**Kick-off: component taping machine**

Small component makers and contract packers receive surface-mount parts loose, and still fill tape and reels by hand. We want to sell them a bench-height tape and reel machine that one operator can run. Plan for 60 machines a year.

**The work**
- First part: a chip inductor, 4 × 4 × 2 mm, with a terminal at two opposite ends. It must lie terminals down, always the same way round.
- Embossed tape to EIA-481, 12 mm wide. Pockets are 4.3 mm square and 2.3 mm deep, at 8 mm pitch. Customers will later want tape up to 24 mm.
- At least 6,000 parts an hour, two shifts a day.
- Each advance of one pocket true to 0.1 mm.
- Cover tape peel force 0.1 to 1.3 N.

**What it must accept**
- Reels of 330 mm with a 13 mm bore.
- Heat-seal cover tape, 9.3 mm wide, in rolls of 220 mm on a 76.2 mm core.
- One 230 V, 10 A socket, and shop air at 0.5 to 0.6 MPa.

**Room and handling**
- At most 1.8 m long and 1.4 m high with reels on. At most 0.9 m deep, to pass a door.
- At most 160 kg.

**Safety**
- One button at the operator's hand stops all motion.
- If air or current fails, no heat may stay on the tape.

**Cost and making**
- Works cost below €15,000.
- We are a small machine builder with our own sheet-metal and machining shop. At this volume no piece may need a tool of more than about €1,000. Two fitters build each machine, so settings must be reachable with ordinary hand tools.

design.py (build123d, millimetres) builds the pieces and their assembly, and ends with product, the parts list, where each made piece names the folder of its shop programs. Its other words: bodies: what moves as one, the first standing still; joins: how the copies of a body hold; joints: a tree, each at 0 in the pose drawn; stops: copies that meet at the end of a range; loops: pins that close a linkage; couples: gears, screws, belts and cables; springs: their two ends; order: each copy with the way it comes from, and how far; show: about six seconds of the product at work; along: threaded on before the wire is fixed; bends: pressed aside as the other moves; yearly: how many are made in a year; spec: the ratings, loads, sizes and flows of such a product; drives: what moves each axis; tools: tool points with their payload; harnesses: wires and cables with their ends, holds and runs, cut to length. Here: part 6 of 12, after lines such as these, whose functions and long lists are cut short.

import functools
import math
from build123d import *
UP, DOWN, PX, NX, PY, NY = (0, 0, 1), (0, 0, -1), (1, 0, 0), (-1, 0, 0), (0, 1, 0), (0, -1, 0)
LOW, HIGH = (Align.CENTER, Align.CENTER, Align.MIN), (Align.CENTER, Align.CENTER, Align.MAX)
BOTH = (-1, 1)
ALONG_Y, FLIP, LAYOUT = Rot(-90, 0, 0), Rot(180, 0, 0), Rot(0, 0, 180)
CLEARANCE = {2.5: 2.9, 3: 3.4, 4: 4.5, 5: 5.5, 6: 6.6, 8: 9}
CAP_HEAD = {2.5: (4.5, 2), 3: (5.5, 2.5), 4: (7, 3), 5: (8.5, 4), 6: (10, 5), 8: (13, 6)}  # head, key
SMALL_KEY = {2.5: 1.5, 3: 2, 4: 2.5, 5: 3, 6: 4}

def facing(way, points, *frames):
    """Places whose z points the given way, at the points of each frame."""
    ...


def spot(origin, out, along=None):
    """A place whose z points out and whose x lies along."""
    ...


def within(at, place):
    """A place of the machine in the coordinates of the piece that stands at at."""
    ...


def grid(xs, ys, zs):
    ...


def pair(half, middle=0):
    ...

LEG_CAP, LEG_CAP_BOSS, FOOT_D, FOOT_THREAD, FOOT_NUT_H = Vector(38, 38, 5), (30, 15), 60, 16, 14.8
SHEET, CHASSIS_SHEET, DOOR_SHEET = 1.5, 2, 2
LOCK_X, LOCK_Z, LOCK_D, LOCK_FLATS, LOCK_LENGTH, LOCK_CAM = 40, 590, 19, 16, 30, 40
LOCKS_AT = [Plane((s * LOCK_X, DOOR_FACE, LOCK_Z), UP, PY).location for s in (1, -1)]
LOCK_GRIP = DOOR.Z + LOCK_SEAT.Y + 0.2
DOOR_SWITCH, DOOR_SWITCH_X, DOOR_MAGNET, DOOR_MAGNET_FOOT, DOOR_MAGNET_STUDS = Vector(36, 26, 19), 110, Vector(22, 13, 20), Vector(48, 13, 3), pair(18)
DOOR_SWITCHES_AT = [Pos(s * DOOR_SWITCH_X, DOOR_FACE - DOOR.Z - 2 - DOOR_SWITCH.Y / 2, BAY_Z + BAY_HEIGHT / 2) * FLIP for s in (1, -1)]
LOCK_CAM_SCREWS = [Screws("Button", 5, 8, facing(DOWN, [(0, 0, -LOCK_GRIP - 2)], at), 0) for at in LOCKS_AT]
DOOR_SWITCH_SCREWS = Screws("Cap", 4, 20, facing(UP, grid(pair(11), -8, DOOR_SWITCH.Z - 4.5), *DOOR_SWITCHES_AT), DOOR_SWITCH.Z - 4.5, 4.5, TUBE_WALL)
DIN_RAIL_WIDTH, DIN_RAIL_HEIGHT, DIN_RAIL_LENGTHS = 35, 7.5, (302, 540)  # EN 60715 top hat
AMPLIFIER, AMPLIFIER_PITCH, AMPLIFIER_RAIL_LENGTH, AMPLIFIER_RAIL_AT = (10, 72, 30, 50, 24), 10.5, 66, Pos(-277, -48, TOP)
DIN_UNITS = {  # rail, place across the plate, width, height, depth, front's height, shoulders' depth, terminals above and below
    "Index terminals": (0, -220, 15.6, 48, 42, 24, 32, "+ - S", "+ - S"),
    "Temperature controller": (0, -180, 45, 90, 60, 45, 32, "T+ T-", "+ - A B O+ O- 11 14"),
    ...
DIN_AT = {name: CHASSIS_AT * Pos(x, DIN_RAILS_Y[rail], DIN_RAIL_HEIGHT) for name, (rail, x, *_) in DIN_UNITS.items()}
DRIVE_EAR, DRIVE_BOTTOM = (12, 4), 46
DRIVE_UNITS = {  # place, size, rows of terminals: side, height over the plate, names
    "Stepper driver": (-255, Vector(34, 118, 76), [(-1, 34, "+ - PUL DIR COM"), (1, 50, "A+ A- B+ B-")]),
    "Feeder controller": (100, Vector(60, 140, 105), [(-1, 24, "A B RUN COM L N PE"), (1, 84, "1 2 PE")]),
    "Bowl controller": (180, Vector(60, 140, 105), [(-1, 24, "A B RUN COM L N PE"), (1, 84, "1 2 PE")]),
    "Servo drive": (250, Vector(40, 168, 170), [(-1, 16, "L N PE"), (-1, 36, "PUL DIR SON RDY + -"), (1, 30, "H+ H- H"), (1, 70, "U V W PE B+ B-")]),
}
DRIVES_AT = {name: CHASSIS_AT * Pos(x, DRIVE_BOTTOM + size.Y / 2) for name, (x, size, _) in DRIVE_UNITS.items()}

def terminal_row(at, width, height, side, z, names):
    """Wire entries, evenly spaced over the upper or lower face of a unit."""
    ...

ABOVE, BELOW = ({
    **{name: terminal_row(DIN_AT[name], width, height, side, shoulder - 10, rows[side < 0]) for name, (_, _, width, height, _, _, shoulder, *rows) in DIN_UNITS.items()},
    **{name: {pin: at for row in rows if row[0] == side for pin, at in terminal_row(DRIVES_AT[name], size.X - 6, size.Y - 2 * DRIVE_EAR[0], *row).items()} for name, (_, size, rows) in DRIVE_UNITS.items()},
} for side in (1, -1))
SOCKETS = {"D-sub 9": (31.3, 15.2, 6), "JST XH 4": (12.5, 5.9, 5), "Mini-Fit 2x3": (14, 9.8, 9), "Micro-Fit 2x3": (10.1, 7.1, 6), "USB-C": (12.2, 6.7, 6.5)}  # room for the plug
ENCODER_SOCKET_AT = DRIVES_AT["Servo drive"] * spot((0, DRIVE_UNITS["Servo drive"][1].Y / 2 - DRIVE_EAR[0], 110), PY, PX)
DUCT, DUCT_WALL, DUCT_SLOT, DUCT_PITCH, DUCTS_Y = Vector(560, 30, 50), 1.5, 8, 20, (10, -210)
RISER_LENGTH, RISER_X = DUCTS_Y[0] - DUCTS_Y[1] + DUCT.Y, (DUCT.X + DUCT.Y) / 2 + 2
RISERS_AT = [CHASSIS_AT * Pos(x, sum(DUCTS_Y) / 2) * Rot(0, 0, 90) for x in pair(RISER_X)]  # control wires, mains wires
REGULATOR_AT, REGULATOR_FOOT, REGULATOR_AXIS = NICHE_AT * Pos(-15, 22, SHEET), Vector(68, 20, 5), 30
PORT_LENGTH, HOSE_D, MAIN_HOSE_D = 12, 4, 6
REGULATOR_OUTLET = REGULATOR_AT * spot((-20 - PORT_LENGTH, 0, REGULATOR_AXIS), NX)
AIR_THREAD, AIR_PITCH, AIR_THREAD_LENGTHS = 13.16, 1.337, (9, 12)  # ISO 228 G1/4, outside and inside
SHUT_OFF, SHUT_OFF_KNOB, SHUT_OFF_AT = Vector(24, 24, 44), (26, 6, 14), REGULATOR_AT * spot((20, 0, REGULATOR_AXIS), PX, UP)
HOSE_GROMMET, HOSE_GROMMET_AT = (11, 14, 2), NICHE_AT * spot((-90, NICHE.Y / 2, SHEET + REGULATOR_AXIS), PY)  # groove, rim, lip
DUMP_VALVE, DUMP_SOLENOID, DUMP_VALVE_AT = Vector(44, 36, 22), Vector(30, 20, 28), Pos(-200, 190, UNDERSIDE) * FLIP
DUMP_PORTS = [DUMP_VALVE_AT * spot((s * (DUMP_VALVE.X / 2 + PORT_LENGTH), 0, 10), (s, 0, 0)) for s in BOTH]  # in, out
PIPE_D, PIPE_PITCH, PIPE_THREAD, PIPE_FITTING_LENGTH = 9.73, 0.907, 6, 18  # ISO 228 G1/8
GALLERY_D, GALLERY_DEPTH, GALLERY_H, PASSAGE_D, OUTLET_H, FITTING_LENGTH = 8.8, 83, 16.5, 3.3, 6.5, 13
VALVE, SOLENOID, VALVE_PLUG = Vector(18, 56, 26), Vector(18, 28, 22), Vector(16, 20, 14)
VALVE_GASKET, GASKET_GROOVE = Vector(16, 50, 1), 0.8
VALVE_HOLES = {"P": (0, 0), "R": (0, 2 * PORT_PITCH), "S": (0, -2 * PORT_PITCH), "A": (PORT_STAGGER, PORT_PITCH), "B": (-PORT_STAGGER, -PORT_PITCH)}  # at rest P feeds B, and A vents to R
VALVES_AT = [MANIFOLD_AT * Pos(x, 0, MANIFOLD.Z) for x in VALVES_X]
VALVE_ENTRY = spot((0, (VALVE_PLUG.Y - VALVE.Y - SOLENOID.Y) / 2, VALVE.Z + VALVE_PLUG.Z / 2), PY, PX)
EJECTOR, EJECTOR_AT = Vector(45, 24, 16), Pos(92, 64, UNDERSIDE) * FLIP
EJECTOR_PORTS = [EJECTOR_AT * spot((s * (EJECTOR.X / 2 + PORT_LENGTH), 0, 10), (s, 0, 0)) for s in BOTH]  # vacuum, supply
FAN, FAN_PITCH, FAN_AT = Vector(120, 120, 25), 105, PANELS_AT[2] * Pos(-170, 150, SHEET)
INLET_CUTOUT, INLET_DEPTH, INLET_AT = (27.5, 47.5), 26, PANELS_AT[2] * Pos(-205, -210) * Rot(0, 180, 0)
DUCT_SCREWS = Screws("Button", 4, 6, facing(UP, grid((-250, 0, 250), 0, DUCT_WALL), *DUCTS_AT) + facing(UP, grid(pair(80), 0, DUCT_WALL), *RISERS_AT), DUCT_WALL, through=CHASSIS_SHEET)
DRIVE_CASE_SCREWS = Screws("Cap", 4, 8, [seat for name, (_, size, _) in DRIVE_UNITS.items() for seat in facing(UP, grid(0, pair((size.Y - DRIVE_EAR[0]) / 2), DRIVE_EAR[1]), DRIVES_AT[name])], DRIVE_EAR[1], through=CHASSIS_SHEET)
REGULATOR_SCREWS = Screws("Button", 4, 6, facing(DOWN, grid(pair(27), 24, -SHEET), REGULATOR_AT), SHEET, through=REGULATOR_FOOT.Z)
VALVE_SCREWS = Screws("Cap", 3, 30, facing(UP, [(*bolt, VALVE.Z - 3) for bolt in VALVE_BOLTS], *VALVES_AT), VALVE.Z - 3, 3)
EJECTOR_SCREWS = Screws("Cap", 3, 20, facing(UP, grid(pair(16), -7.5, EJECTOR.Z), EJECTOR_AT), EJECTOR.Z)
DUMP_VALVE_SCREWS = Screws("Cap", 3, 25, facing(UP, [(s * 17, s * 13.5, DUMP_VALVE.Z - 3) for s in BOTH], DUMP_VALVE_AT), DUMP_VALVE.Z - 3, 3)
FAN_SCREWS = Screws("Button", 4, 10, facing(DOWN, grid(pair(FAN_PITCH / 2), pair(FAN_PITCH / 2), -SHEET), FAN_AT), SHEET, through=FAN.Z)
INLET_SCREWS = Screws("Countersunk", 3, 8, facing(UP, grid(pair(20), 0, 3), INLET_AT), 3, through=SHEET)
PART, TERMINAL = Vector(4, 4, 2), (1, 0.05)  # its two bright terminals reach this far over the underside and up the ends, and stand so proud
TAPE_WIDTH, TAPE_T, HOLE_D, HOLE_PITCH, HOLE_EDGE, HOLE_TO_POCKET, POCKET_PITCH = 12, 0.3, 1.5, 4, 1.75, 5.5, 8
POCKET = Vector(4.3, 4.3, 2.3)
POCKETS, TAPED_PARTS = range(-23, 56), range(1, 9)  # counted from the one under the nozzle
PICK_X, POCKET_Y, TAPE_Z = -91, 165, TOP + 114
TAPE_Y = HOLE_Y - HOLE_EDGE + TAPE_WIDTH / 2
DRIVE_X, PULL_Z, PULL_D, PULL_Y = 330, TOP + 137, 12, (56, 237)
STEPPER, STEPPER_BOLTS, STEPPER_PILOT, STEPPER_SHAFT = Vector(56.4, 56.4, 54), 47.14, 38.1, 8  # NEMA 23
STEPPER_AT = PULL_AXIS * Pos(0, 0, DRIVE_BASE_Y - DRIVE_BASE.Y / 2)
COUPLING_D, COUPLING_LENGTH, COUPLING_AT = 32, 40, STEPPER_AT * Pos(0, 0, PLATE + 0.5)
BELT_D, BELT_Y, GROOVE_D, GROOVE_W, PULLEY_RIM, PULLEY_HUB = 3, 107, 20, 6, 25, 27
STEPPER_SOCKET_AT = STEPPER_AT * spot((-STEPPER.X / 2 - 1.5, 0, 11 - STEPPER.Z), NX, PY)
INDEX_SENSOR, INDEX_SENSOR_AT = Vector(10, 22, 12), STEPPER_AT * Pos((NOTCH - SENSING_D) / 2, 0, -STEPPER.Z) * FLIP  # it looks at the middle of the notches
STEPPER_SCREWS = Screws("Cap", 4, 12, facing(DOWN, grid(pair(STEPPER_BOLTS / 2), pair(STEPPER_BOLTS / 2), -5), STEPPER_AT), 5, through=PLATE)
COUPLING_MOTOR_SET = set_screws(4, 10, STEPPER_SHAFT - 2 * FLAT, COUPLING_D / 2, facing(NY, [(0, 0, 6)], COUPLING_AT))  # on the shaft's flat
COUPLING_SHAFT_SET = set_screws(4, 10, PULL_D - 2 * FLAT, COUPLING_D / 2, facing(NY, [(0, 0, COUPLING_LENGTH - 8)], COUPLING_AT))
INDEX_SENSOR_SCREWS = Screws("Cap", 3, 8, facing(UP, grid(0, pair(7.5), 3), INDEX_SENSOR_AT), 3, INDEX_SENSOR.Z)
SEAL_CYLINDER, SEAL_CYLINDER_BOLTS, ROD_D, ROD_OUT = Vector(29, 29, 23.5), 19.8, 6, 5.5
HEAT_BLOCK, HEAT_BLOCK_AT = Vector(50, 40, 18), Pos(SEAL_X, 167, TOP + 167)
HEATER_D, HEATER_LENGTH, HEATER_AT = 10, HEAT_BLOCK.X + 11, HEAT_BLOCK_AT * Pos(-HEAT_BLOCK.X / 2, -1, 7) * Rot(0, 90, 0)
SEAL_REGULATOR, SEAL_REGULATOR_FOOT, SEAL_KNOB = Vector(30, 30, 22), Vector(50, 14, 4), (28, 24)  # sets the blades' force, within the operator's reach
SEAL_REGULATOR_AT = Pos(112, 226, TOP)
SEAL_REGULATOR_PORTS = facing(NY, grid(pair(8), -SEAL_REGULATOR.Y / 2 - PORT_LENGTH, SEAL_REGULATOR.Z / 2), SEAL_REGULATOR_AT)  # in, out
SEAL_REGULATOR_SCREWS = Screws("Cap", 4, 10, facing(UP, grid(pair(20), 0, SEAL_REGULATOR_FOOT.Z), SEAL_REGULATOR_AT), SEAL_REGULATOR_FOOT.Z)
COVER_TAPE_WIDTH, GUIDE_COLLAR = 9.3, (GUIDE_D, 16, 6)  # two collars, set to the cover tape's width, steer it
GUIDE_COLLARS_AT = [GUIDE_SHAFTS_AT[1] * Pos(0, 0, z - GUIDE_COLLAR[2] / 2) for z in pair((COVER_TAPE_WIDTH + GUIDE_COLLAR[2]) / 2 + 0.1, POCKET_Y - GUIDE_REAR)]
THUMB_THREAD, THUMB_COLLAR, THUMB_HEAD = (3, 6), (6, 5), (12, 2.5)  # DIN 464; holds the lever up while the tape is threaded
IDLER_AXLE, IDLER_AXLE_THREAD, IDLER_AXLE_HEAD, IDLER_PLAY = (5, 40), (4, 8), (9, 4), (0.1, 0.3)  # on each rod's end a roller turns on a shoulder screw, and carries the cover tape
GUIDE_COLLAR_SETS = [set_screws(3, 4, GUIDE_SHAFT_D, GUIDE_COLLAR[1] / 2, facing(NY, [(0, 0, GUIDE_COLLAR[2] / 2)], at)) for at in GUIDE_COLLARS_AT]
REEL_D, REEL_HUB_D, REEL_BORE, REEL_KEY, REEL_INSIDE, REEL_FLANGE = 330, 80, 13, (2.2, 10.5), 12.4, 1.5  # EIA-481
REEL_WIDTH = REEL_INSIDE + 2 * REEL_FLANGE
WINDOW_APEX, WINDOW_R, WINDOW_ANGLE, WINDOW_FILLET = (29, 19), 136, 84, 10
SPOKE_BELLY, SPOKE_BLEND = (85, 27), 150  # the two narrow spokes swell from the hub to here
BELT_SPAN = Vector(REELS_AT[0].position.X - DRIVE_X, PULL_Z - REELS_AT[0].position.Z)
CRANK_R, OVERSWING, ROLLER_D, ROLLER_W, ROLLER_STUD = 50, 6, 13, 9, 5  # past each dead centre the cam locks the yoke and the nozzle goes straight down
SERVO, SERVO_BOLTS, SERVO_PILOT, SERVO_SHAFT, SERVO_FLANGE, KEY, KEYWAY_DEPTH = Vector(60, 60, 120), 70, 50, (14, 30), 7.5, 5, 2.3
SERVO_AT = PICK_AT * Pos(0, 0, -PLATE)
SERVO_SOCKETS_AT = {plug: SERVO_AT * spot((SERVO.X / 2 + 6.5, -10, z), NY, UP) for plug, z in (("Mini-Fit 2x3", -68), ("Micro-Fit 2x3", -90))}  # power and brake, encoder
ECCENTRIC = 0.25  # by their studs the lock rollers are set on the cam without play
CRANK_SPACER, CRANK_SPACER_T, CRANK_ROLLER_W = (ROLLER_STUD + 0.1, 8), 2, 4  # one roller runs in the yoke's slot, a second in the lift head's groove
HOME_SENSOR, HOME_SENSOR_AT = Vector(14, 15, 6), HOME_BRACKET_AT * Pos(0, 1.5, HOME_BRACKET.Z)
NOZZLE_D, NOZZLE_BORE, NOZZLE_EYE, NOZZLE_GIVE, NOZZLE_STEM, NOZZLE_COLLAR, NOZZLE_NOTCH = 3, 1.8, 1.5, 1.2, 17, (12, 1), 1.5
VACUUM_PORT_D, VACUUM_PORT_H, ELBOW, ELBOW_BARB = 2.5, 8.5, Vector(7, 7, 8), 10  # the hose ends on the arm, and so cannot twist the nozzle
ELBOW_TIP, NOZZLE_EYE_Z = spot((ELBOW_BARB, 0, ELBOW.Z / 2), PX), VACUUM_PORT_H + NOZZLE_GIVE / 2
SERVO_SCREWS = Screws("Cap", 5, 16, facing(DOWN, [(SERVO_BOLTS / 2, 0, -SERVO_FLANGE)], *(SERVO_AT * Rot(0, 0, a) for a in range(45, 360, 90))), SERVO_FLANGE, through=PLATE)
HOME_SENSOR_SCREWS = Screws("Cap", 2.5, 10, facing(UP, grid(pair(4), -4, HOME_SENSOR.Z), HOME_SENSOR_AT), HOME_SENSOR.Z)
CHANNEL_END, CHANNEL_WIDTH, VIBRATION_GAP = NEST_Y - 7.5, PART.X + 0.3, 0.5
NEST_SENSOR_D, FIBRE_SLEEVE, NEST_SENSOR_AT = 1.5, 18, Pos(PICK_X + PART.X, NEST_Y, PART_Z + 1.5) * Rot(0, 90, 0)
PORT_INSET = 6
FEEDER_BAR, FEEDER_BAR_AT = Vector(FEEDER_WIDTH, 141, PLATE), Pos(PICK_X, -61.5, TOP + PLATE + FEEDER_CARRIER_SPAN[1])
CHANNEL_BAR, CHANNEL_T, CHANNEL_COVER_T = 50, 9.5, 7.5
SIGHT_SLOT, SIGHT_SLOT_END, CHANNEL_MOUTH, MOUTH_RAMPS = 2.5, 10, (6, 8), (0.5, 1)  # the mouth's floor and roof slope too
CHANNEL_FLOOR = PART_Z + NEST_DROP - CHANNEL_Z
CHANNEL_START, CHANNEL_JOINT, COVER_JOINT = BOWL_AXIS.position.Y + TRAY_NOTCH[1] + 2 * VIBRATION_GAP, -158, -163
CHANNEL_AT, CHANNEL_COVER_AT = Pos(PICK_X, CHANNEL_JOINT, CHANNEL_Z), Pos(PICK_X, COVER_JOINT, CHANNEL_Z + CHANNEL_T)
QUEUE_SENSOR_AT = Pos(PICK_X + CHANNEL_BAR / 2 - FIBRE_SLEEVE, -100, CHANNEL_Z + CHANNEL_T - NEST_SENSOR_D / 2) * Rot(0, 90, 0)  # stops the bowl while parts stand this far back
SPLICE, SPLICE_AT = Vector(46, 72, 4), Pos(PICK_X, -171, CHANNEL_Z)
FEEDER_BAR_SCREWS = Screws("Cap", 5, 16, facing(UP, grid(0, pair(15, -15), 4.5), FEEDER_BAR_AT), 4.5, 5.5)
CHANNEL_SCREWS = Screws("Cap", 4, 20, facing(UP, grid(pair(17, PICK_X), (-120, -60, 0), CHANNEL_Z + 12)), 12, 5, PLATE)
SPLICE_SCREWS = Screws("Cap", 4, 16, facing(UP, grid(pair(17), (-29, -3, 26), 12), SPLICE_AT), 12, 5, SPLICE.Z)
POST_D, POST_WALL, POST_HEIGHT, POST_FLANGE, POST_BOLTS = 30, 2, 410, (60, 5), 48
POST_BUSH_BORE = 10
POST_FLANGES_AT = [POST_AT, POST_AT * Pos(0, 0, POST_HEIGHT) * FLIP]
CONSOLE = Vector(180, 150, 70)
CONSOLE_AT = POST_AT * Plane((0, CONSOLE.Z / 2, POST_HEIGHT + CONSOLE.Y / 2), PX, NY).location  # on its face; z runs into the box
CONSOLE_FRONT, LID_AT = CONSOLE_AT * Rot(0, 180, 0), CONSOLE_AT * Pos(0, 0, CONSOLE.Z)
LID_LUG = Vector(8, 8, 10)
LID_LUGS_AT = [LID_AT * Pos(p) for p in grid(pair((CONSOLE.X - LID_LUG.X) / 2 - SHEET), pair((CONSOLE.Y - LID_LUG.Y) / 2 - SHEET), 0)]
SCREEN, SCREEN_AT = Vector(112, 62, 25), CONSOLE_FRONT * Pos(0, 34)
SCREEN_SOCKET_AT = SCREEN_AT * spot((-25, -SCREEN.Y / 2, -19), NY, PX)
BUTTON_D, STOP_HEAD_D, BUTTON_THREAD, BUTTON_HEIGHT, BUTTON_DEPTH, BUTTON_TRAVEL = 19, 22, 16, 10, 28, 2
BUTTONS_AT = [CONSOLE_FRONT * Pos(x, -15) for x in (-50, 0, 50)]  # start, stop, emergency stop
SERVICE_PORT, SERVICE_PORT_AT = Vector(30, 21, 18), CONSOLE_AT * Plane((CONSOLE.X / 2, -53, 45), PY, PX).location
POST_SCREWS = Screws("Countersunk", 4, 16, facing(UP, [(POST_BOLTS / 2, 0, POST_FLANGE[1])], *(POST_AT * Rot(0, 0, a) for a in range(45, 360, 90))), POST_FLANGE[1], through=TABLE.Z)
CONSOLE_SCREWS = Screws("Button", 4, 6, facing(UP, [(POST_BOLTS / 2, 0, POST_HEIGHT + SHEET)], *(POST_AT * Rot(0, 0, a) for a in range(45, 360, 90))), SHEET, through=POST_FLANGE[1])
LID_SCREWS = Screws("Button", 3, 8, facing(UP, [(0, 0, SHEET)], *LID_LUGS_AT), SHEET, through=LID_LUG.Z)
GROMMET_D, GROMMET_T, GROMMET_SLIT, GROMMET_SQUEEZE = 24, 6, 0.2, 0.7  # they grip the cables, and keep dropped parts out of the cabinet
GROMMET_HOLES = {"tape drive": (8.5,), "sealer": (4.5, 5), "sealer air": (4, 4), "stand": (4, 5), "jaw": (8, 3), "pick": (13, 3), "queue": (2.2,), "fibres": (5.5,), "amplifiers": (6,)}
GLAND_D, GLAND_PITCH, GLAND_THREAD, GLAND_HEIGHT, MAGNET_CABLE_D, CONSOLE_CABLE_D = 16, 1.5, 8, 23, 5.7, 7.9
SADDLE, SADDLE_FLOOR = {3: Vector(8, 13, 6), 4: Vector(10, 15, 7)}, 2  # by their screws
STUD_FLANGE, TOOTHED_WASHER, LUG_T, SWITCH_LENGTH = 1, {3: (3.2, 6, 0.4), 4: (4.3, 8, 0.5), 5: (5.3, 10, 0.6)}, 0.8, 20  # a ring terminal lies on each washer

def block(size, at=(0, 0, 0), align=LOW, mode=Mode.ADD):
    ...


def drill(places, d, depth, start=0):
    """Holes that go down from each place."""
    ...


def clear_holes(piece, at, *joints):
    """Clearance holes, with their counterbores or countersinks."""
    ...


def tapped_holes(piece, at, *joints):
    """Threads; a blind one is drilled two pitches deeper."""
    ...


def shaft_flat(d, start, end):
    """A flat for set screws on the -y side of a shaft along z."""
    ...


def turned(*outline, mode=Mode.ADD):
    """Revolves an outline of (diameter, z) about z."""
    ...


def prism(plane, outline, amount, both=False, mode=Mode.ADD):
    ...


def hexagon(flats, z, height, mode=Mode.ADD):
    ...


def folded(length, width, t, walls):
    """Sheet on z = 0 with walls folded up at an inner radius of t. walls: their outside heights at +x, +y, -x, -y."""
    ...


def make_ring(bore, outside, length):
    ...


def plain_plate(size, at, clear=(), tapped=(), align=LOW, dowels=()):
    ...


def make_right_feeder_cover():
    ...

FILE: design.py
def make_left_feeder_cover():
    with BuildPart() as cover:
        add(make_right_feeder_cover())
        mirror(about=Plane.XY, mode=Mode.REPLACE)
    return cover.part


def make_feeder_bar():
    return plain_plate(FEEDER_BAR, FEEDER_BAR_AT, [FEEDER_BAR_SCREWS], [CHANNEL_SCREWS])

def channel(length, *joints):
    """A length of feed channel, from the joint between the two toward +y or, if negative, toward -y."""
    with BuildPart() as bar:
        block((CHANNEL_BAR, abs(length), CHANNEL_T), (0, length / 2))
        block((CHANNEL_WIDTH, abs(length), CHANNEL_T), (0, length / 2, CHANNEL_FLOOR), mode=Mode.SUBTRACT)
        if length < 0:  # lead-in from the bowl
            (width, lead), drop = CHANNEL_MOUTH, MOUTH_RAMPS[0]
            left, right = pair(CHANNEL_WIDTH / 2, width / 2)
            with Locations((0, length, CHANNEL_FLOOR - drop)):
                Wedge(width, lead, CHANNEL_T, left, drop, right, CHANNEL_T, align=(Align.CENTER, Align.MIN, Align.MIN), mode=Mode.SUBTRACT)
        clear_holes(bar, CHANNEL_AT, *joints)
    return bar.part


def make_inlet_channel():
    return channel(CHANNEL_START - CHANNEL_JOINT, SPLICE_SCREWS)


def make_feed_channel():
    fibre = within(CHANNEL_AT, QUEUE_SENSOR_AT).position
    with BuildPart() as bar:
        add(channel(CHANNEL_END - CHANNEL_JOINT, SPLICE_SCREWS, CHANNEL_SCREWS))
        block((CHANNEL_BAR / 2, NEST_SENSOR_D, NEST_SENSOR_D), (CHANNEL_BAR / 4, fibre.Y, CHANNEL_T), HIGH, Mode.SUBTRACT)  # the queue's fibre lies under the cover
    return bar.part


def channel_cover(length, *joints):
    with BuildPart() as cover:
        with BuildSketch(), Locations((0, length / 2)):
            Rectangle(CHANNEL_BAR, abs(length))
            SlotOverall(abs(length) - 2 * SIGHT_SLOT_END, SIGHT_SLOT, rotation=90, mode=Mode.SUBTRACT)  # to see and free a jam
        extrude(amount=CHANNEL_COVER_T)
        clear_holes(cover, CHANNEL_COVER_AT, *joints)
    return cover.part


def make_inlet_cover():
    mouth = CHANNEL_START - COVER_JOINT
    with BuildPart() as cover:
        add(channel_cover(mouth, SPLICE_SCREWS))
        prism(Plane.YZ, [(mouth, 0), (mouth + CHANNEL_MOUTH[1], 0), (mouth, MOUTH_RAMPS[1])], CHANNEL_MOUTH[0] / 2, both=True, mode=Mode.SUBTRACT)
    return cover.part


def make_channel_cover():
    return channel_cover(CHANNEL_END - COVER_JOINT, SPLICE_SCREWS, CHANNEL_SCREWS)


def make_splice_plate():
    return plain_plate(SPLICE, SPLICE_AT, tapped=[SPLICE_SCREWS], align=HIGH)


# ================================================================ Control post
def make_post():
    return make_ring(POST_D - 2 * POST_WALL, POST_D, POST_HEIGHT - 2 * POST_FLANGE[1])


def make_post_foot():
    with BuildPart() as flange:
        add(make_ring(POST_D - 2 * POST_WALL, *POST_FLANGE))
        clear_holes(flange, POST_FLANGES_AT[0], POST_SCREWS)
    return flange.part


def make_post_bush():
    press, length = POST_D - 2 * POST_WALL + 0.2, POST_FLANGE[1]
    with BuildPart() as bush:  # keeps the cable off the foot's edge
        turned((POST_BUSH_BORE, 1), (POST_BUSH_BORE + 2, 0), (press, 0), (press, length - 1), (press - 1, length), (POST_BUSH_BORE + 2, length), (POST_BUSH_BORE, length - 1))
    return bush.part


def make_post_head():
    with BuildPart() as flange:
        add(make_ring(GLAND_D, *POST_FLANGE))
        tapped_holes(flange, POST_FLANGES_AT[1], CONSOLE_SCREWS)
    return flange.part


def make_control_box():
    with BuildPart() as box:
        folded(CONSOLE.X, CONSOLE.Y, SHEET, [CONSOLE.Z] * 4)
        for at, size in ((SCREEN_AT, SCREEN), (SERVICE_PORT_AT, SERVICE_PORT)):
            with BuildSketch(within(CONSOLE_AT, at)):
                RectangleRounded(size.X + 0.3, size.Y + 0.3, 1)
            extrude(amount=-SHEET, mode=Mode.SUBTRACT)
        drill([within(CONSOLE_AT, at) for at in BUTTONS_AT], BUTTON_THREAD + 0.2, SHEET)
        drill([within(CONSOLE_AT, POST_FLANGES_AT[1])], POST_D - 2 * POST_WALL, SHEET)
        clear_holes(box, CONSOLE_AT, CONSOLE_SCREWS)
    return box.part


def make_lid_lug():
    return plain_plate(LID_LUG, LID_LUGS_AT[0], tapped=[LID_SCREWS], align=HIGH)


def make_box_lid():
    with BuildPart() as lid:
        with BuildSketch():
            RectangleRounded(CONSOLE.X, CONSOLE.Y, 2)
        extrude(amount=SHEET)
        clear_holes(lid, LID_AT, LID_SCREWS)
    return lid.part


# ================================================================ Bought parts
def make_screw(head, d, length):
    tip = [(0, -length), (0.8 * d, -length), (d, 0.1 * d - length)]
    with BuildPart() as screw:
        if head == "Cap":
            across, key = CAP_HEAD[d]
            turned(*tip, (d, 0), (across, 0), (across, 0.9 * d), (0.9 * across, d), (0, d))
            hexagon(key, 0.45 * d, d, Mode.SUBTRACT)
        elif head == "Button":
            across = {2.5: 4.7, 3: 5.7, 4: 7.6, 5: 9.5, 6: 10.5}[d]
            turned(*tip, (d, 0), (across, 0), (across, 0.08 * d), (0.9 * across, 0.22 * d), (0.48 * across, 0.55 * d), (0, 0.55 * d))
            hexagon(SMALL_KEY[d], 0.15 * d, d, Mode.SUBTRACT)
        elif head == "Countersunk":
            turned(*tip, (d, -0.62 * d), (2.24 * d, 0), (0, 0))
            hexagon(SMALL_KEY[d], -0.44 * d, d, Mode.SUBTRACT)
        else:
            turned(*tip, (d, 0), (0, 0))
            hexagon(d / 2, -d / 2, d, Mode.SUBTRACT)
    return screw.part


def make_thumb_screw():
    (d, length), (collar, neck), (head, thick) = THUMB_THREAD, THUMB_COLLAR, THUMB_HEAD
    with BuildPart() as screw:
        turned((0, -length), (0.8 * d, -length), (d, 0.1 * d - length), (d, 0), (collar, 0), (collar, neck), (head, neck), (head, neck + thick), (0, neck + thick))
    return screw.part


def make_guide_collar():
    with BuildPart() as collar:
        add(make_ring(*GUIDE_COLLAR))
        tapped_holes(collar, GUIDE_COLLARS_AT[0], GUIDE_COLLAR_SETS[0])
    return collar.part


def make_nut(d, flats, height):
    with BuildPart() as nut:
        hexagon(flats, 0, height)
        turned((d, 0), (flats, 0), (1.2 * flats, 0.07 * flats), (1.2 * flats, height - 0.07 * flats), (flats, height), (d, height), mode=Mode.INTERSECT)
    return nut.part


def make_clip(groove, outside, thickness, gap):
    with BuildPart() as clip:
        add(make_ring(groove, outside, thickness))
        block((outside, gap, thickness), (outside / 2, 0), mode=Mode.SUBTRACT)
    return clip.part


def make_inner_ring(bearing):
    return make_ring(bearing[0], bearing[1], bearing[3])


def make_outer_ring(bearing):
    return make_ring(bearing[1] + 0.5, bearing[2], bearing[3])


def make_levelling_foot():
    with BuildPart() as foot:
        turned((0, 0), (FOOT_D, 0), (FOOT_D, 2), (FOOT_D - 2, 3), (FOOT_D, 4), (FOOT_D, 9), (FOOT_D - 4, 11), (37, 16), (33, 21), (16, 22), (14, 26), (FOOT_THREAD, 26), (FOOT_THREAD, 105), (14, 106), (0, 106))
        add(Pos(0, 0, 26) * make_nut(12, 24, 10))
    return foot.part


def make_door_pivot():
    with BuildPart() as pivot:
        turned((0, -7), (5, -7), (5, 0), (6, 0), (6, 5), (10, 5), (10, 9.5), (0, 9.5))
        hexagon(3, 7, 3, Mode.SUBTRACT)
    return pivot.part


def make_idler_axle():
    (d, length), (stud, reach), (head, thick) = IDLER_AXLE, IDLER_AXLE_THREAD, IDLER_AXLE_HEAD
    with BuildPart() as axle:
        turned((0, -reach), (stud, -reach), (stud, 0), (d, 0), (d, length), (head, length), (head, length + thick), (0, length + thick))
        hexagon(2.5, length + 1.5, thick, Mode.SUBTRACT)
    return axle.part


def make_lock_barrel():
    with BuildPart() as barrel:
        Cylinder(LOCK_D / 2, LOCK_LENGTH, align=HIGH)
        Box(LOCK_D, LOCK_FLATS, LOCK_LENGTH, align=HIGH, mode=Mode.INTERSECT)
        turned((0, 0), (23, 0), (23, 1), (21, 2), (0, 2))
        Hole(6.55)
    return barrel.part


def make_lock_plug():
    with BuildPart() as plug:
        turned((0, 2), (13, 2), (13, -LOCK_GRIP), (0, -LOCK_GRIP))
        block((7, 7, 2), (0, 0, -LOCK_GRIP), HIGH)
        block((8, 1.6, 12), (0, 0, 2), HIGH, Mode.SUBTRACT)
        tapped_holes(plug, LOCKS_AT[0], LOCK_CAM_SCREWS[0])
    return plug.part


def make_lock_cam():
    with BuildPart() as cam:
        with BuildSketch(Plane.XY.offset(-LOCK_GRIP)):
            with Locations((LOCK_CAM / 2 - 4, 0)):
                RectangleRounded(LOCK_CAM + 8, 16, 5)
            Rectangle(7.1, 7.1, mode=Mode.SUBTRACT)
        extrude(amount=-2)
    return cam.part


def make_door_seal(size):
    with BuildPart() as strip:
        Box(*size, align=LOW)
    return strip.part


def make_door_switch():
    return plain_plate(DOOR_SWITCH, DOOR_SWITCHES_AT[0], [DOOR_SWITCH_SCREWS])


def make_door_magnet():
    with BuildPart() as magnet:
        Box(*DOOR_MAGNET_FOOT, align=LOW)
        Box(*DOOR_MAGNET, align=LOW)
        studs = facing(DOWN, grid(DOOR_MAGNET_STUDS, 0, 0))
        drill(studs, CLEARANCE[5], DOOR_MAGNET_FOOT.Z)
        drill(studs, 7, STUD_FLANGE)
    return magnet.part


def make_din_rail(length, at, screws):
    half = [(13.5, 0), (13.5, DIN_RAIL_HEIGHT - 1), (DIN_RAIL_WIDTH / 2, DIN_RAIL_HEIGHT - 1), (DIN_RAIL_WIDTH / 2, DIN_RAIL_HEIGHT), (12.5, DIN_RAIL_HEIGHT), (12.5, 1)]
    with BuildPart() as rail:
        prism(Plane.YZ, half + [(-y, z) for y, z in half[::-1]], length / 2, both=True)
        clear_holes(rail, at, screws)
    return rail.part


def wire_entries(name, at):
    """Cuts a unit's wire entries, and gives their places on it."""
    entries = [within(at, entry) for side in (ABOVE, BELOW) for entry in side[name].values()]
    drill(entries, 2.8, 6)
    return entries


def socket(plug, place):
    block(SOCKETS[plug], place, HIGH, Mode.SUBTRACT)
    if plug == "D-sub 9":
        prism(Plane(place), [(-7.4, -3.9), (7.4, -3.9), (8.2, 3.9), (-8.2, 3.9)], -SOCKETS[plug][2])


def din_case(width, height, depth, nose, shoulder):
    block((width, height, shoulder + 4), (0, 0, -4))
    Box(width, nose, depth, align=LOW)
    Box(width, DIN_RAIL_WIDTH, 1, align=HIGH, mode=Mode.SUBTRACT)  # hooks behind the rail's flanges
    Box(width, DIN_RAIL_WIDTH - 1.2, 4, align=HIGH, mode=Mode.SUBTRACT)


def make_din_unit(name):
    width, height, depth, nose, shoulder = DIN_UNITS[name][2:7]
    with BuildPart() as unit:
        din_case(width, height, depth, nose, shoulder)
        entries = [entry.position for entry in wire_entries(name, DIN_AT[name])]
        drill([(p.X, math.copysign((height + nose) / 4, p.Y), shoulder) for p in entries], 3, 4)  # terminal screws
    return unit.part


def amplifier_entries(at):
    return terminal_row(at, *AMPLIFIER[:2], -1, AMPLIFIER[4] - 10, "+ - S")


@functools.cache
def make_amplifier():
    with BuildPart() as unit:
        din_case(*AMPLIFIER)
        drill(amplifier_entries(Location()).values(), 2.8, 6)
    return unit.part


def make_drive_unit(name):
    size, at = DRIVE_UNITS[name][1], DRIVES_AT[name]
    with BuildPart() as case:
        Box(size.X, size.Y, DRIVE_EAR[1], align=LOW)
        Box(size.X, size.Y - 2 * DRIVE_EAR[0], size.Z, align=LOW)
        block((size.X - 10, 16, 1), (0, size.Y / 4, size.Z), HIGH, Mode.SUBTRACT)  # display
        with Locations(*grid(size.X / 2, 0, range(10, round(size.Z / 3), 6))):  # cooling fins
            Box(6, size.Y - 2 * DRIVE_EAR[0], 3, align=LOW, mode=Mode.SUBTRACT)
        wire_entries(name, at)
        if name == "Servo drive":
            socket("D-sub 9", within(at, ENCODER_SOCKET_AT))
        clear_holes(case, at, DRIVE_CASE_SCREWS)
    return case.part


def make_duct(length, at):
    with BuildPart() as duct:
        Box(length, DUCT.Y, DUCT.Z, align=LOW)
        block((length, DUCT.Y - 2 * DUCT_WALL, DUCT.Z), (0, 0, DUCT_WALL), mode=Mode.SUBTRACT)
        with Locations((0, 0, 8)), GridLocations(DUCT_PITCH, 0, int(length // DUCT_PITCH) - 1, 1):
            Box(DUCT_SLOT, DUCT.Y, DUCT.Z, align=LOW, mode=Mode.SUBTRACT)
        with Locations(*grid(0, pair(DUCT.Y / 2), DUCT.Z - 5)):  # the lid snaps in here
            Box(length, 1.2, 2, align=LOW, mode=Mode.SUBTRACT)
        clear_holes(duct, at, DUCT_SCREWS)
    return duct.part


def make_riser_duct():
    with BuildPart() as duct:
        add(make_duct(RISER_LENGTH, RISERS_AT[0]))
        with Locations(*grid(pair(RISER_LENGTH / 2), 0, 8)):  # fingers broken out where the other ducts meet it
            Box(2 * (DUCT.Y + DUCT_PITCH - DUCT_SLOT), DUCT.Y, DUCT.Z, align=LOW, mode=Mode.SUBTRACT)
    return duct.part


def make_duct_lid(length):
    side = DUCT.Y / 2
    half = [(side, 0), (side, -3), (side - 0.5, -3), (side, -5), (side + 1.2, -5), (side + 1.2, 1.2)]
    with BuildPart() as lid:
        prism(Plane.YZ, half + [(-y, z) for y, z in half[::-1]], length / 2, both=True)
    return lid.part


def hose_ports(at, mouths, d, hose):
    """Push-in ports that are part of a unit."""
    places = [within(at, mouth) for mouth in mouths]
    with Locations(*places):
        Cylinder(d / 2, PORT_LENGTH, align=HIGH)
    drill(places, hose, PORT_LENGTH - 2)


def make_regulator():
    with BuildPart() as unit:
        block(REGULATOR_FOOT, (0, 24))
        block((40, 56, 50), (0, 6))
        with Locations(*facing(PY, [(0, 34, REGULATOR_AXIS)])):  # knob
            Cylinder(15, 34, align=LOW)
        with Locations(*facing(NY, [(0, -22, REGULATOR_AXIS)])):  # filter bowl and drain
            Cylinder(17, 56, align=LOW)
            Cylinder(5, 66, align=LOW)
        with Locations((0, 0, 50)):  # gauge
            Cylinder(19, 20, align=LOW)
        hose_ports(REGULATOR_AT, [REGULATOR_OUTLET], 14, MAIN_HOSE_D)
        drill([within(REGULATOR_AT, SHUT_OFF_AT)], AIR_THREAD, AIR_THREAD_LENGTHS[1])
        tapped_holes(unit, REGULATOR_AT, REGULATOR_SCREWS)
    return unit.part


def make_seal_regulator():
    d, height = SEAL_KNOB
    with BuildPart() as unit:
        Box(*SEAL_REGULATOR_FOOT, align=LOW)
        Box(*SEAL_REGULATOR, align=LOW)
        Cylinder(d / 2, SEAL_REGULATOR.Z + height, align=LOW)  # knob
        drill([(0, 0, SEAL_REGULATOR.Z + height)], d - 4, 1)  # gauge
        hose_ports(SEAL_REGULATOR_AT, SEAL_REGULATOR_PORTS, 10, HOSE_D)
        clear_holes(unit, SEAL_REGULATOR_AT, SEAL_REGULATOR_SCREWS)
    return unit.part


def make_valve():
    behind = -(VALVE.Y + SOLENOID.Y) / 2
    with BuildPart() as valve:
        Box(*VALVE, align=LOW)
        block(SOLENOID, (0, behind, VALVE.Z), HIGH)
        block(VALVE_PLUG, (0, behind, VALVE.Z))
        Box(VALVE_GASKET.X + 0.4, VALVE_GASKET.Y + 0.4, GASKET_GROOVE, align=LOW, mode=Mode.SUBTRACT)
        drill([Pos(*hole) * FLIP for hole in VALVE_HOLES.values()], PASSAGE_D, VALVE.Z / 3)
        drill([VALVE_ENTRY * Pos(x, 0) for x in pair(2.5)], 2.8, 6)
        drill([(0, 5 - VALVE.Y / 2, VALVE.Z)], 4, 1)  # manual override
        clear_holes(valve, VALVES_AT[0], VALVE_SCREWS)
    return valve.part


def make_pipe_fitting():
    with BuildPart() as fitting:
        turned((0, -PIPE_THREAD), (PIPE_D, -PIPE_THREAD), (PIPE_D, 0), (12, 0), (12, PIPE_FITTING_LENGTH), (0, PIPE_FITTING_LENGTH))
        hexagon(13, 0, 7)
        Hole(2)
        drill([(0, 0, PIPE_FITTING_LENGTH)], MAIN_HOSE_D, PIPE_FITTING_LENGTH - 2)
    return fitting.part


def make_silencer():
    with BuildPart() as silencer:
        turned((5, -PIPE_THREAD), (PIPE_D, -PIPE_THREAD), (PIPE_D, 0), (11, 0), (11, 16), (0, 16), (0, 12), (5, 12))
        hexagon(13, 0, 5)
    return silencer.part


def make_ejector():
    with BuildPart() as ejector:
        Box(*EJECTOR, align=LOW)
        hose_ports(EJECTOR_AT, EJECTOR_PORTS, 10, HOSE_D)
        with Locations((0, 0, EJECTOR.Z)):  # silencer
            Cylinder(6, 25, align=LOW)
        clear_holes(ejector, EJECTOR_AT, EJECTOR_SCREWS)
    return ejector.part


def make_fan():
    with BuildPart() as fan:
        with BuildSketch():
            RectangleRounded(FAN.X, FAN.Y, 6)
            Circle(FAN.X / 2 - 3, mode=Mode.SUBTRACT)
            Circle(21)
        extrude(amount=FAN.Z)
        with PolarLocations(39, 4, 45):
            Box(40, 4, 3, align=LOW)
        with Locations((0, 0, 14)), PolarLocations(36, 7):
            Box(36, 24, 1.2, rotation=(40, 0, 0))
        tapped_holes(fan, FAN_AT, FAN_SCREWS)
    return fan.part


def make_mains_inlet():
    with BuildPart() as inlet:  # IEC 60320 C14
        with BuildSketch():
            RectangleRounded(50, 52, 5)
        extrude(amount=3)
        Box(INLET_CUTOUT[0] - 0.7, INLET_CUTOUT[1] - 0.7, INLET_DEPTH, align=HIGH)
        prism(Plane.XY.offset(3), [(-12, -21), (12, -21), (12, -10), (7, -5), (-7, -5), (-12, -10)], -17, mode=Mode.SUBTRACT)
        with Locations((-7, -15, -14), (7, -15, -14), (0, -11, -14)):
            Box(2, 4, 14, align=LOW)
        block((19, 12, 1.5), (0, 14, 3))  # rocker
        clear_holes(inlet, INLET_AT, INLET_SCREWS)
    return inlet.part


def make_shut_off_valve():
    (stem, mouth), (knob, thick, wing) = AIR_THREAD_LENGTHS, SHUT_OFF_KNOB
    knob_at = spot((SHUT_OFF.X / 2, 0, SHUT_OFF.Z / 2), PX, UP)
    with BuildPart() as valve:
        Box(*SHUT_OFF, align=LOW)
        chamfer(valve.edges().filter_by(Axis.Z), 3)
        Cylinder(AIR_THREAD / 2, stem, align=HIGH)
        with Locations(knob_at):
            Cylinder(knob / 2, thick, align=LOW)
            Box(knob, thick, thick + wing, align=LOW)
        drill([knob_at * spot((0, thick / 2, thick + wing / 2), PY)], 7, thick)  # for a padlock
        drill([(0, 0, SHUT_OFF.Z)], AIR_THREAD, mouth)  # G1/4
        drill([(0, 0, SHUT_OFF.Z)], MAIN_HOSE_D, SHUT_OFF.Z + stem)
    return valve.part


def make_dump_valve():
    with BuildPart() as valve:
        Box(*DUMP_VALVE, align=LOW)
        block(DUMP_SOLENOID, (0, 0, DUMP_VALVE.Z))
        hose_ports(DUMP_VALVE_AT, DUMP_PORTS, 12, MAIN_HOSE_D)
        clear_holes(valve, DUMP_VALVE_AT, DUMP_VALVE_SCREWS)
    return valve.part


def make_hose_grommet():
    (groove, rim, lip), bore = HOSE_GROMMET, MAIN_HOSE_D - 0.2
    with BuildPart() as grommet:
        turned((bore, lip), (rim, lip), (rim, 0), (groove, 0), (groove, -SHEET), (rim, -SHEET), (groove, -SHEET - lip), (bore, -SHEET - lip))
    return grommet.part


def make_fitting():
    with BuildPart() as fitting:
        turned((2, -3.5), (5, -3.5), (5, 0), (8, 0), (8, 11), (6, 11), (6, 12), (8, 12), (8, FITTING_LENGTH), (HOSE_D, FITTING_LENGTH), (HOSE_D, 2), (2, 2))
    return fitting.part


def make_throttle():
    with BuildPart() as throttle:
        add(make_fitting())
        turned((8, 2), (10, 2), (10, 9), (8, 9))  # setting ring
    return throttle.part


def make_elbow():
    with BuildPart() as elbow:
        Box(*ELBOW, align=LOW)
        Cylinder(2.5, 3.5, align=HIGH)
        hexagon(ELBOW.X - 1, ELBOW.Z, 2.5)
        with Locations(ELBOW_TIP):
            Cone(1.6, 1.25, ELBOW_BARB - ELBOW.X / 2, align=HIGH)
        drill([(0, 0, ELBOW.Z - 2)], 2, 2 * ELBOW.Z)
        drill([ELBOW_TIP], NOZZLE_BORE, ELBOW_BARB)
    return elbow.part


def make_gland(cable):
    """With its dome nut tightened on the cable."""
    with BuildPart() as gland:
        turned((0, -GLAND_THREAD), (GLAND_D, -GLAND_THREAD), (GLAND_D, 7), (18, 7), (18, GLAND_HEIGHT - 5), (13, GLAND_HEIGHT), (0, GLAND_HEIGHT))
        hexagon(19, 0, 5.5)
        hexagon(19, 6.5, 8)
        Hole(cable / 2 + 0.05)
        drill([(0, 0, 5.5)], 10.8, GLAND_HEIGHT)
    return gland.part


def grommet_web(name):
    return (GROMMET_D - sum(GROMMET_HOLES[name])) / (len(GROMMET_HOLES[name]) + 1)


def grommet_holes(name):
    """Where the holes lie along x, with even webs between them and the rim."""
    return [s * (GROMMET_D / 2 - grommet_web(name) - d / 2) for s, d in zip((1, -1), GROMMET_HOLES[name])]


def make_grommet(name):
    with BuildPart() as grommet:
        with BuildSketch():
            Circle(GROMMET_D / 2 + min(GROMMET_SQUEEZE, grommet_web(name) / 6))
            for x, d in zip(grommet_holes(name), GROMMET_HOLES[name]):
                with Locations((x, 0)):
                    Circle(d / 2, mode=Mode.SUBTRACT)
                    Rectangle(GROMMET_SLIT, GROMMET_D, align=(Align.CENTER, Align.MIN), mode=Mode.SUBTRACT)
        extrude(amount=GROMMET_T / 2, both=True)
    return grommet.part


def make_saddle(d):
    size = SADDLE[d]
    with BuildPart() as saddle:
        Box(*size, align=LOW)
        block((size.X, 2 * d + 0.2, size.Z), (0, 0, SADDLE_FLOOR), mode=Mode.SUBTRACT)
        block((size.X / 2, size.Y, 1.4), (0, 0, size.Z - 2.6), mode=Mode.SUBTRACT)  # the tie goes through here
        Hole(CLEARANCE[d] / 2)
    return saddle.part


def make_weld_stud():
    with BuildPart() as stud:
        turned((0, 0), (6.5, 0), (6.5, STUD_FLANGE), (5, STUD_FLANGE), (5, 9.5), (4, 10), (0, 10))
    return stud.part


def motor_case(size, flange, pilot, bolt_square, relief):
    """A square motor behind z = 0, its corners relieved behind the flange for the screws."""
    with BuildSketch() as square:
        RectangleRounded(size.X, size.Y, 4)
    extrude(square.sketch, -size.Z)
    with BuildSketch(Plane.XY.offset(-flange)) as corners, GridLocations(bolt_square + 2 * relief, bolt_square + 2 * relief, 2, 2):
        RectangleRounded(4 * relief, 4 * relief, relief)
    extrude(corners.sketch, -size.Z, mode=Mode.SUBTRACT)
    Cylinder(pilot[0] / 2, pilot[1], align=LOW)


def make_stepper():
    with BuildPart() as case:
        motor_case(STEPPER, 5, (STEPPER_PILOT, 1.6), STEPPER_BOLTS, 4.5)
        Hole(STEPPER_SHAFT / 2 + 0.05)
        block((16, 10, 5), within(STEPPER_AT, STEPPER_SOCKET_AT), HIGH)
        socket("JST XH 4", within(STEPPER_AT, STEPPER_SOCKET_AT))
        clear_holes(case, STEPPER_AT, STEPPER_SCREWS)
        tapped_holes(case, STEPPER_AT, INDEX_SENSOR_SCREWS)
    return case.part


def make_stepper_shaft():
    with BuildPart() as shaft:
        turned((0, -STEPPER.Z - 15), (STEPPER_SHAFT, -STEPPER.Z - 15), (STEPPER_SHAFT, 21), (0, 21))
        shaft_flat(STEPPER_SHAFT, 6, 21)
    return shaft.part


def make_servo():
    with BuildPart() as case:
        motor_case(SERVO, SERVO_FLANGE, (SERVO_PILOT, 3), SERVO_BOLTS / math.sqrt(2), 5.5)
        drill([(0, 0, 3)], SERVO_SHAFT[0] + 0.1, 44)
        for plug, at in SERVO_SOCKETS_AT.items():
            block((18, 13, 20), within(SERVO_AT, at), HIGH)
            socket(plug, within(SERVO_AT, at))
        clear_holes(case, SERVO_AT, SERVO_SCREWS)
    return case.part


def make_servo_shaft():
    d, length = SERVO_SHAFT
    with BuildPart() as shaft:
        turned((0, -40), (d, -40), (d, length - 0.5), (d - 1, length), (0, length))
        block((KEY, KEY, 16), (d / 2 - 0.5, 0, length - 18))
    return shaft.part


def make_coupling():
    with BuildPart() as coupling:
        turned((STEPPER_SHAFT, 0), (COUPLING_D, 0), (COUPLING_D, COUPLING_LENGTH), (PULL_D, COUPLING_LENGTH), (PULL_D, COUPLING_LENGTH / 2), (STEPPER_SHAFT, COUPLING_LENGTH / 2))
        for k in range(4):  # slits that let it flex
            block((COUPLING_D, COUPLING_D, 0.5), ((-1) ** k * 7, 0, 15 + 3 * k), mode=Mode.SUBTRACT)
        tapped_holes(coupling, COUPLING_AT, COUPLING_MOTOR_SET, COUPLING_SHAFT_SET)
    return coupling.part

def make_index_sensor():
    return plain_plate(INDEX_SENSOR, INDEX_SENSOR_AT, [INDEX_SENSOR_SCREWS])


def make_home_sensor():
    with BuildPart() as sensor:
        Box(*HOME_SENSOR, align=LOW)
        block((5, HOME_SENSOR.Y, HOME_SENSOR.Z), (0, HOME_SENSOR.Y / 2), mode=Mode.SUBTRACT)
        clear_holes(sensor, HOME_SENSOR_AT, HOME_SENSOR_SCREWS)
    return sensor.part


def make_probe(d, start, end, sleeve):
    """A fibre head or thermocouple: a stem from start to end, and a short sleeve where its lead leaves."""
    with BuildPart() as probe:
        turned((0, start), (d, start), (d, end), (sleeve, end), (sleeve, end + 4), (0, end + 4))
    return probe.part


def make_sleeve_fibre():
    return make_probe(NEST_SENSOR_D - 0.03, 0, FIBRE_SLEEVE, 2.2)


def make_heater():
    with BuildPart() as heater:
        turned((0, 0), (HEATER_D - 0.02, 0), (HEATER_D - 0.02, HEAT_BLOCK.X), (4, HEAT_BLOCK.X), (4, HEATER_LENGTH), (0, HEATER_LENGTH))
    return heater.part


def make_cylinder(size, at, screws):
    """A compact cylinder behind z = 0; the rod comes out toward +z and the ports face +y."""
    with BuildPart() as body:
        with BuildSketch():
            RectangleRounded(size.X, size.Y, 2.5)
            with PolarLocations(size.X / 2 - 1, 3, 180, 270), GridLocations(0, 7, 1, 2):  # sensor grooves
                Circle(2, mode=Mode.SUBTRACT)
        extrude(amount=-size.Z)
        drill([(0, 0, 0)], ROD_D + 0.1, size.Z - 4)
        drill(facing(PY, grid(0, size.Y / 2, (-PORT_INSET, PORT_INSET - size.Z))), 5, 4.5)
        clear_holes(body, at, screws)
    return body.part


def make_cylinder_rod(size):
    with BuildPart() as rod:
        turned((0, 4 - size.Z), (ROD_D, 4 - size.Z), (ROD_D, ROD_OUT), (3, ROD_OUT), (3, ROD_OUT - 6), (0, ROD_OUT - 6))
    return rod.part


def guide_section(guide, play):
    """Section of a miniature rail, with its two ball tracks."""
    half, height = guide[0] / 2 + play, guide[1] + play
    side = [(half, 0), (half, guide[1] - 2.8 + play), (half - 0.9, guide[1] - 1.8), (half, guide[1] - 0.8 - play), (half, height)]
    return side + [(-y, z) for y, z in side[::-1]]


def make_guide_rail(guide, length, holes):
    with BuildPart() as rail:
        prism(Plane.YZ, guide_section(guide, 0), length / 2, both=True)
        drill(grid(holes, 0, guide[1]), 3.5, guide[1])
        drill(grid(holes, 0, guide[1]), 6, 4.5)
    return rail.part


def make_guide_carriage(guide):
    height, gap, width, length, steel, along, across, deep = guide[3:]
    with BuildPart() as carriage:
        block((steel, width, height - gap), (0, 0, gap))
        block((length, width - 0.6, height - gap - 0.4), (0, 0, gap))  # end caps and wipers
        prism(Plane.YZ, guide_section(guide, 0.03), length / 2, both=True, mode=Mode.SUBTRACT)
        drill(grid(pair(along / 2), pair(across / 2), height), 3, deep)
        drill([spot((s * length / 2, 0, (height + guide[1]) / 2), (s, 0, 0)) for s in BOTH], 1.5, 4)  # oil holes
    return carriage.part


def make_eccentric_follower():
    with BuildPart() as follower:
        turned((0, 0), (9, 0), (9, 1), (ROLLER_D, 1), (ROLLER_D, 1 + ROLLER_W), (0, 1 + ROLLER_W))
        with Locations((ECCENTRIC, 0)):
            Cylinder(ROLLER_STUD / 2, 13, align=HIGH)
        hexagon(3, ROLLER_W - 2, 3, Mode.SUBTRACT)
        hexagon(2.5, -13, 2.5, Mode.SUBTRACT)
    return follower.part


def make_crank_roller():
    with BuildPart() as roller:
        add(make_ring(ROLLER_STUD, ROLLER_D, CRANK_ROLLER_W))
        with Locations(Pos(), Pos(0, 0, CRANK_ROLLER_W) * FLIP):  # the shields lie below the rings' faces
            add(make_ring(7.6, 11, 0.3), mode=Mode.SUBTRACT)
    return roller.part


def make_belt():
    r, span = (GROOVE_D + BELT_D) / 2, BELT_SPAN.length
    slope = math.asin(2 * r / span)
    x, y, miss = r * math.sin(slope), r * math.cos(slope), BELT_D / 2 + 0.1
    with BuildPart() as belt:  # crossed, so that the tape winds on over the top, cover side out
        with BuildLine() as middle:
            Spline((x, y), (span / 2, 0, miss), (span - x, -y), tangents=[(y, -x)] * 2)
            ThreePointArc((span - x, -y), (span + r, 0), (span - x, y))
            Spline((span - x, y), (span / 2, 0, -miss), (x, -y), tangents=[(-y, -x)] * 2)
            ThreePointArc((x, -y), (-r, 0), (x, y))
        with BuildSketch(Plane((x, y, 0), z_dir=(y, -x, 0))):
            Circle(BELT_D / 2)
        sweep(path=middle.wire())
    return belt.part


def arbor_hole(width):
    """EIA-481 arbor hole with its three key slots."""
    with BuildSketch() as hole:
        Circle(REEL_BORE / 2)
        with PolarLocations(REEL_KEY[1] / 2, 3):
            Rectangle(REEL_KEY[1], REEL_KEY[0])
    extrude(hole.sketch, width, mode=Mode.SUBTRACT)


def make_reel():
    lean = (WINDOW_R - WINDOW_APEX[1]) / math.tan(math.radians(WINDOW_ANGLE))
    with BuildSketch() as windows:
        Polygon(WINDOW_APEX, SPOKE_BELLY, (WINDOW_R, SPOKE_BELLY[1]), (WINDOW_R, WINDOW_R), (WINDOW_APEX[0] + lean, WINDOW_R), align=None)
        Circle(WINDOW_R, mode=Mode.INTERSECT)
        fillet(windows.vertices().sort_by_distance(SPOKE_BELLY)[1:], WINDOW_FILLET)
        fillet(windows.vertices().sort_by_distance(SPOKE_BELLY)[0], SPOKE_BLEND)
        mirror(about=Plane.XZ)
        mirror(about=Plane.YZ)
    with BuildPart() as reel:
        with BuildSketch(Plane.XY, Plane.XY.offset(REEL_WIDTH - REEL_FLANGE)):  # the tape winds between two flanges
            Circle(REEL_D / 2)
            add(windows.sketch, mode=Mode.SUBTRACT)
        extrude(amount=REEL_FLANGE)
        Cylinder(REEL_HUB_D / 2, REEL_WIDTH, align=LOW)
        arbor_hole(REEL_WIDTH)
    return reel.part


def make_carrier_tape():
    xs = [k * POCKET_PITCH for k in POCKETS]
    with BuildPart() as tape:
        block((len(xs) * POCKET_PITCH, TAPE_WIDTH, TAPE_T), ((xs[0] + xs[-1]) / 2, TAPE_Y - POCKET_Y))
        with Locations(*grid(xs, 0, TAPE_T)):
            Box(POCKET.X + 2 * TAPE_T, POCKET.Y + 2 * TAPE_T, POCKET.Z + TAPE_T, align=HIGH)
            Box(*POCKET, align=HIGH, mode=Mode.SUBTRACT)
        drill(grid([hole for x in xs for hole in pair(HOLE_PITCH / 2, x)], -HOLE_TO_POCKET, TAPE_T), HOLE_D, TAPE_T)
    return tape.part


def make_component():
    reach, proud = TERMINAL
    with BuildPart() as component:
        Box(*PART, align=LOW)
        chamfer(component.edges().filter_by(Axis.Z), 0.5)
        Box(PART.X - 2 * reach, PART.Y, proud, align=LOW, mode=Mode.SUBTRACT)
        with Locations(*grid(pair(PART.X / 2), 0, reach)):
            Box(2 * proud, PART.Y, PART.Z, align=LOW, mode=Mode.SUBTRACT)
    return component.part


def make_snap_in_unit(size, rim, recess):
    """A unit for a rectangular cut-out: bezel on z = 0, case behind it, a barb on two sides."""
    with BuildPart() as unit:
        with BuildSketch():
            RectangleRounded(size.X + 2 * rim, size.Y + 2 * rim, 2.5)
        extrude(amount=1)
        with BuildSketch():
            RectangleRounded(size.X, size.Y, 1)
        extrude(amount=-size.Z)
        for s in BOTH:
            prism(Plane.XZ, [(s * size.X / 2, -SHEET), (s * (size.X / 2 + 0.7), -SHEET), (s * size.X / 2, -SHEET - 5)], 5, both=True)
        block(recess, (0, 0, 1), HIGH, Mode.SUBTRACT)
    return unit.part


def make_screen():
    with BuildPart() as screen:
        add(make_snap_in_unit(SCREEN, 4, (95, 54, 0.4)))
        socket("USB-C", within(SCREEN_AT, SCREEN_SOCKET_AT))
    return screen.part


def make_button_body():
    with BuildPart() as body:
        turned((0, -BUTTON_DEPTH), (14, -BUTTON_DEPTH), (14, -12), (BUTTON_THREAD, -12), (BUTTON_THREAD, 0), (BUTTON_D, 0), (BUTTON_D, 3), (12.1, 3), (12.1, -6), (0, -6))
    return body.part


def make_button_cap():
    """Flush in its bezel, so that a palm meets only the emergency stop."""
    with BuildPart() as cap:
        turned((0, BUTTON_TRAVEL - 6), (12, BUTTON_TRAVEL - 6), (12, 3), (0, 3))
        fillet(cap.edges().sort_by(Axis.Z)[-1], 0.5)
    return cap.part


def make_stop_head():
    with BuildPart() as head:
        turned((0, BUTTON_TRAVEL - 6), (12, BUTTON_TRAVEL - 6), (12, 3 + BUTTON_TRAVEL), (STOP_HEAD_D, 3 + BUTTON_TRAVEL), (STOP_HEAD_D, BUTTON_HEIGHT), (0, BUTTON_HEIGHT))
        fillet(head.edges().sort_by(Axis.Z)[-1], 2.5)
    return head.part


def make_dowel(d, length):
    with BuildPart() as dowel:
        Cylinder(d / 2, length, align=LOW)
        chamfer(dowel.edges().filter_by(GeomType.CIRCLE), 0.1 * d)
    return dowel.part
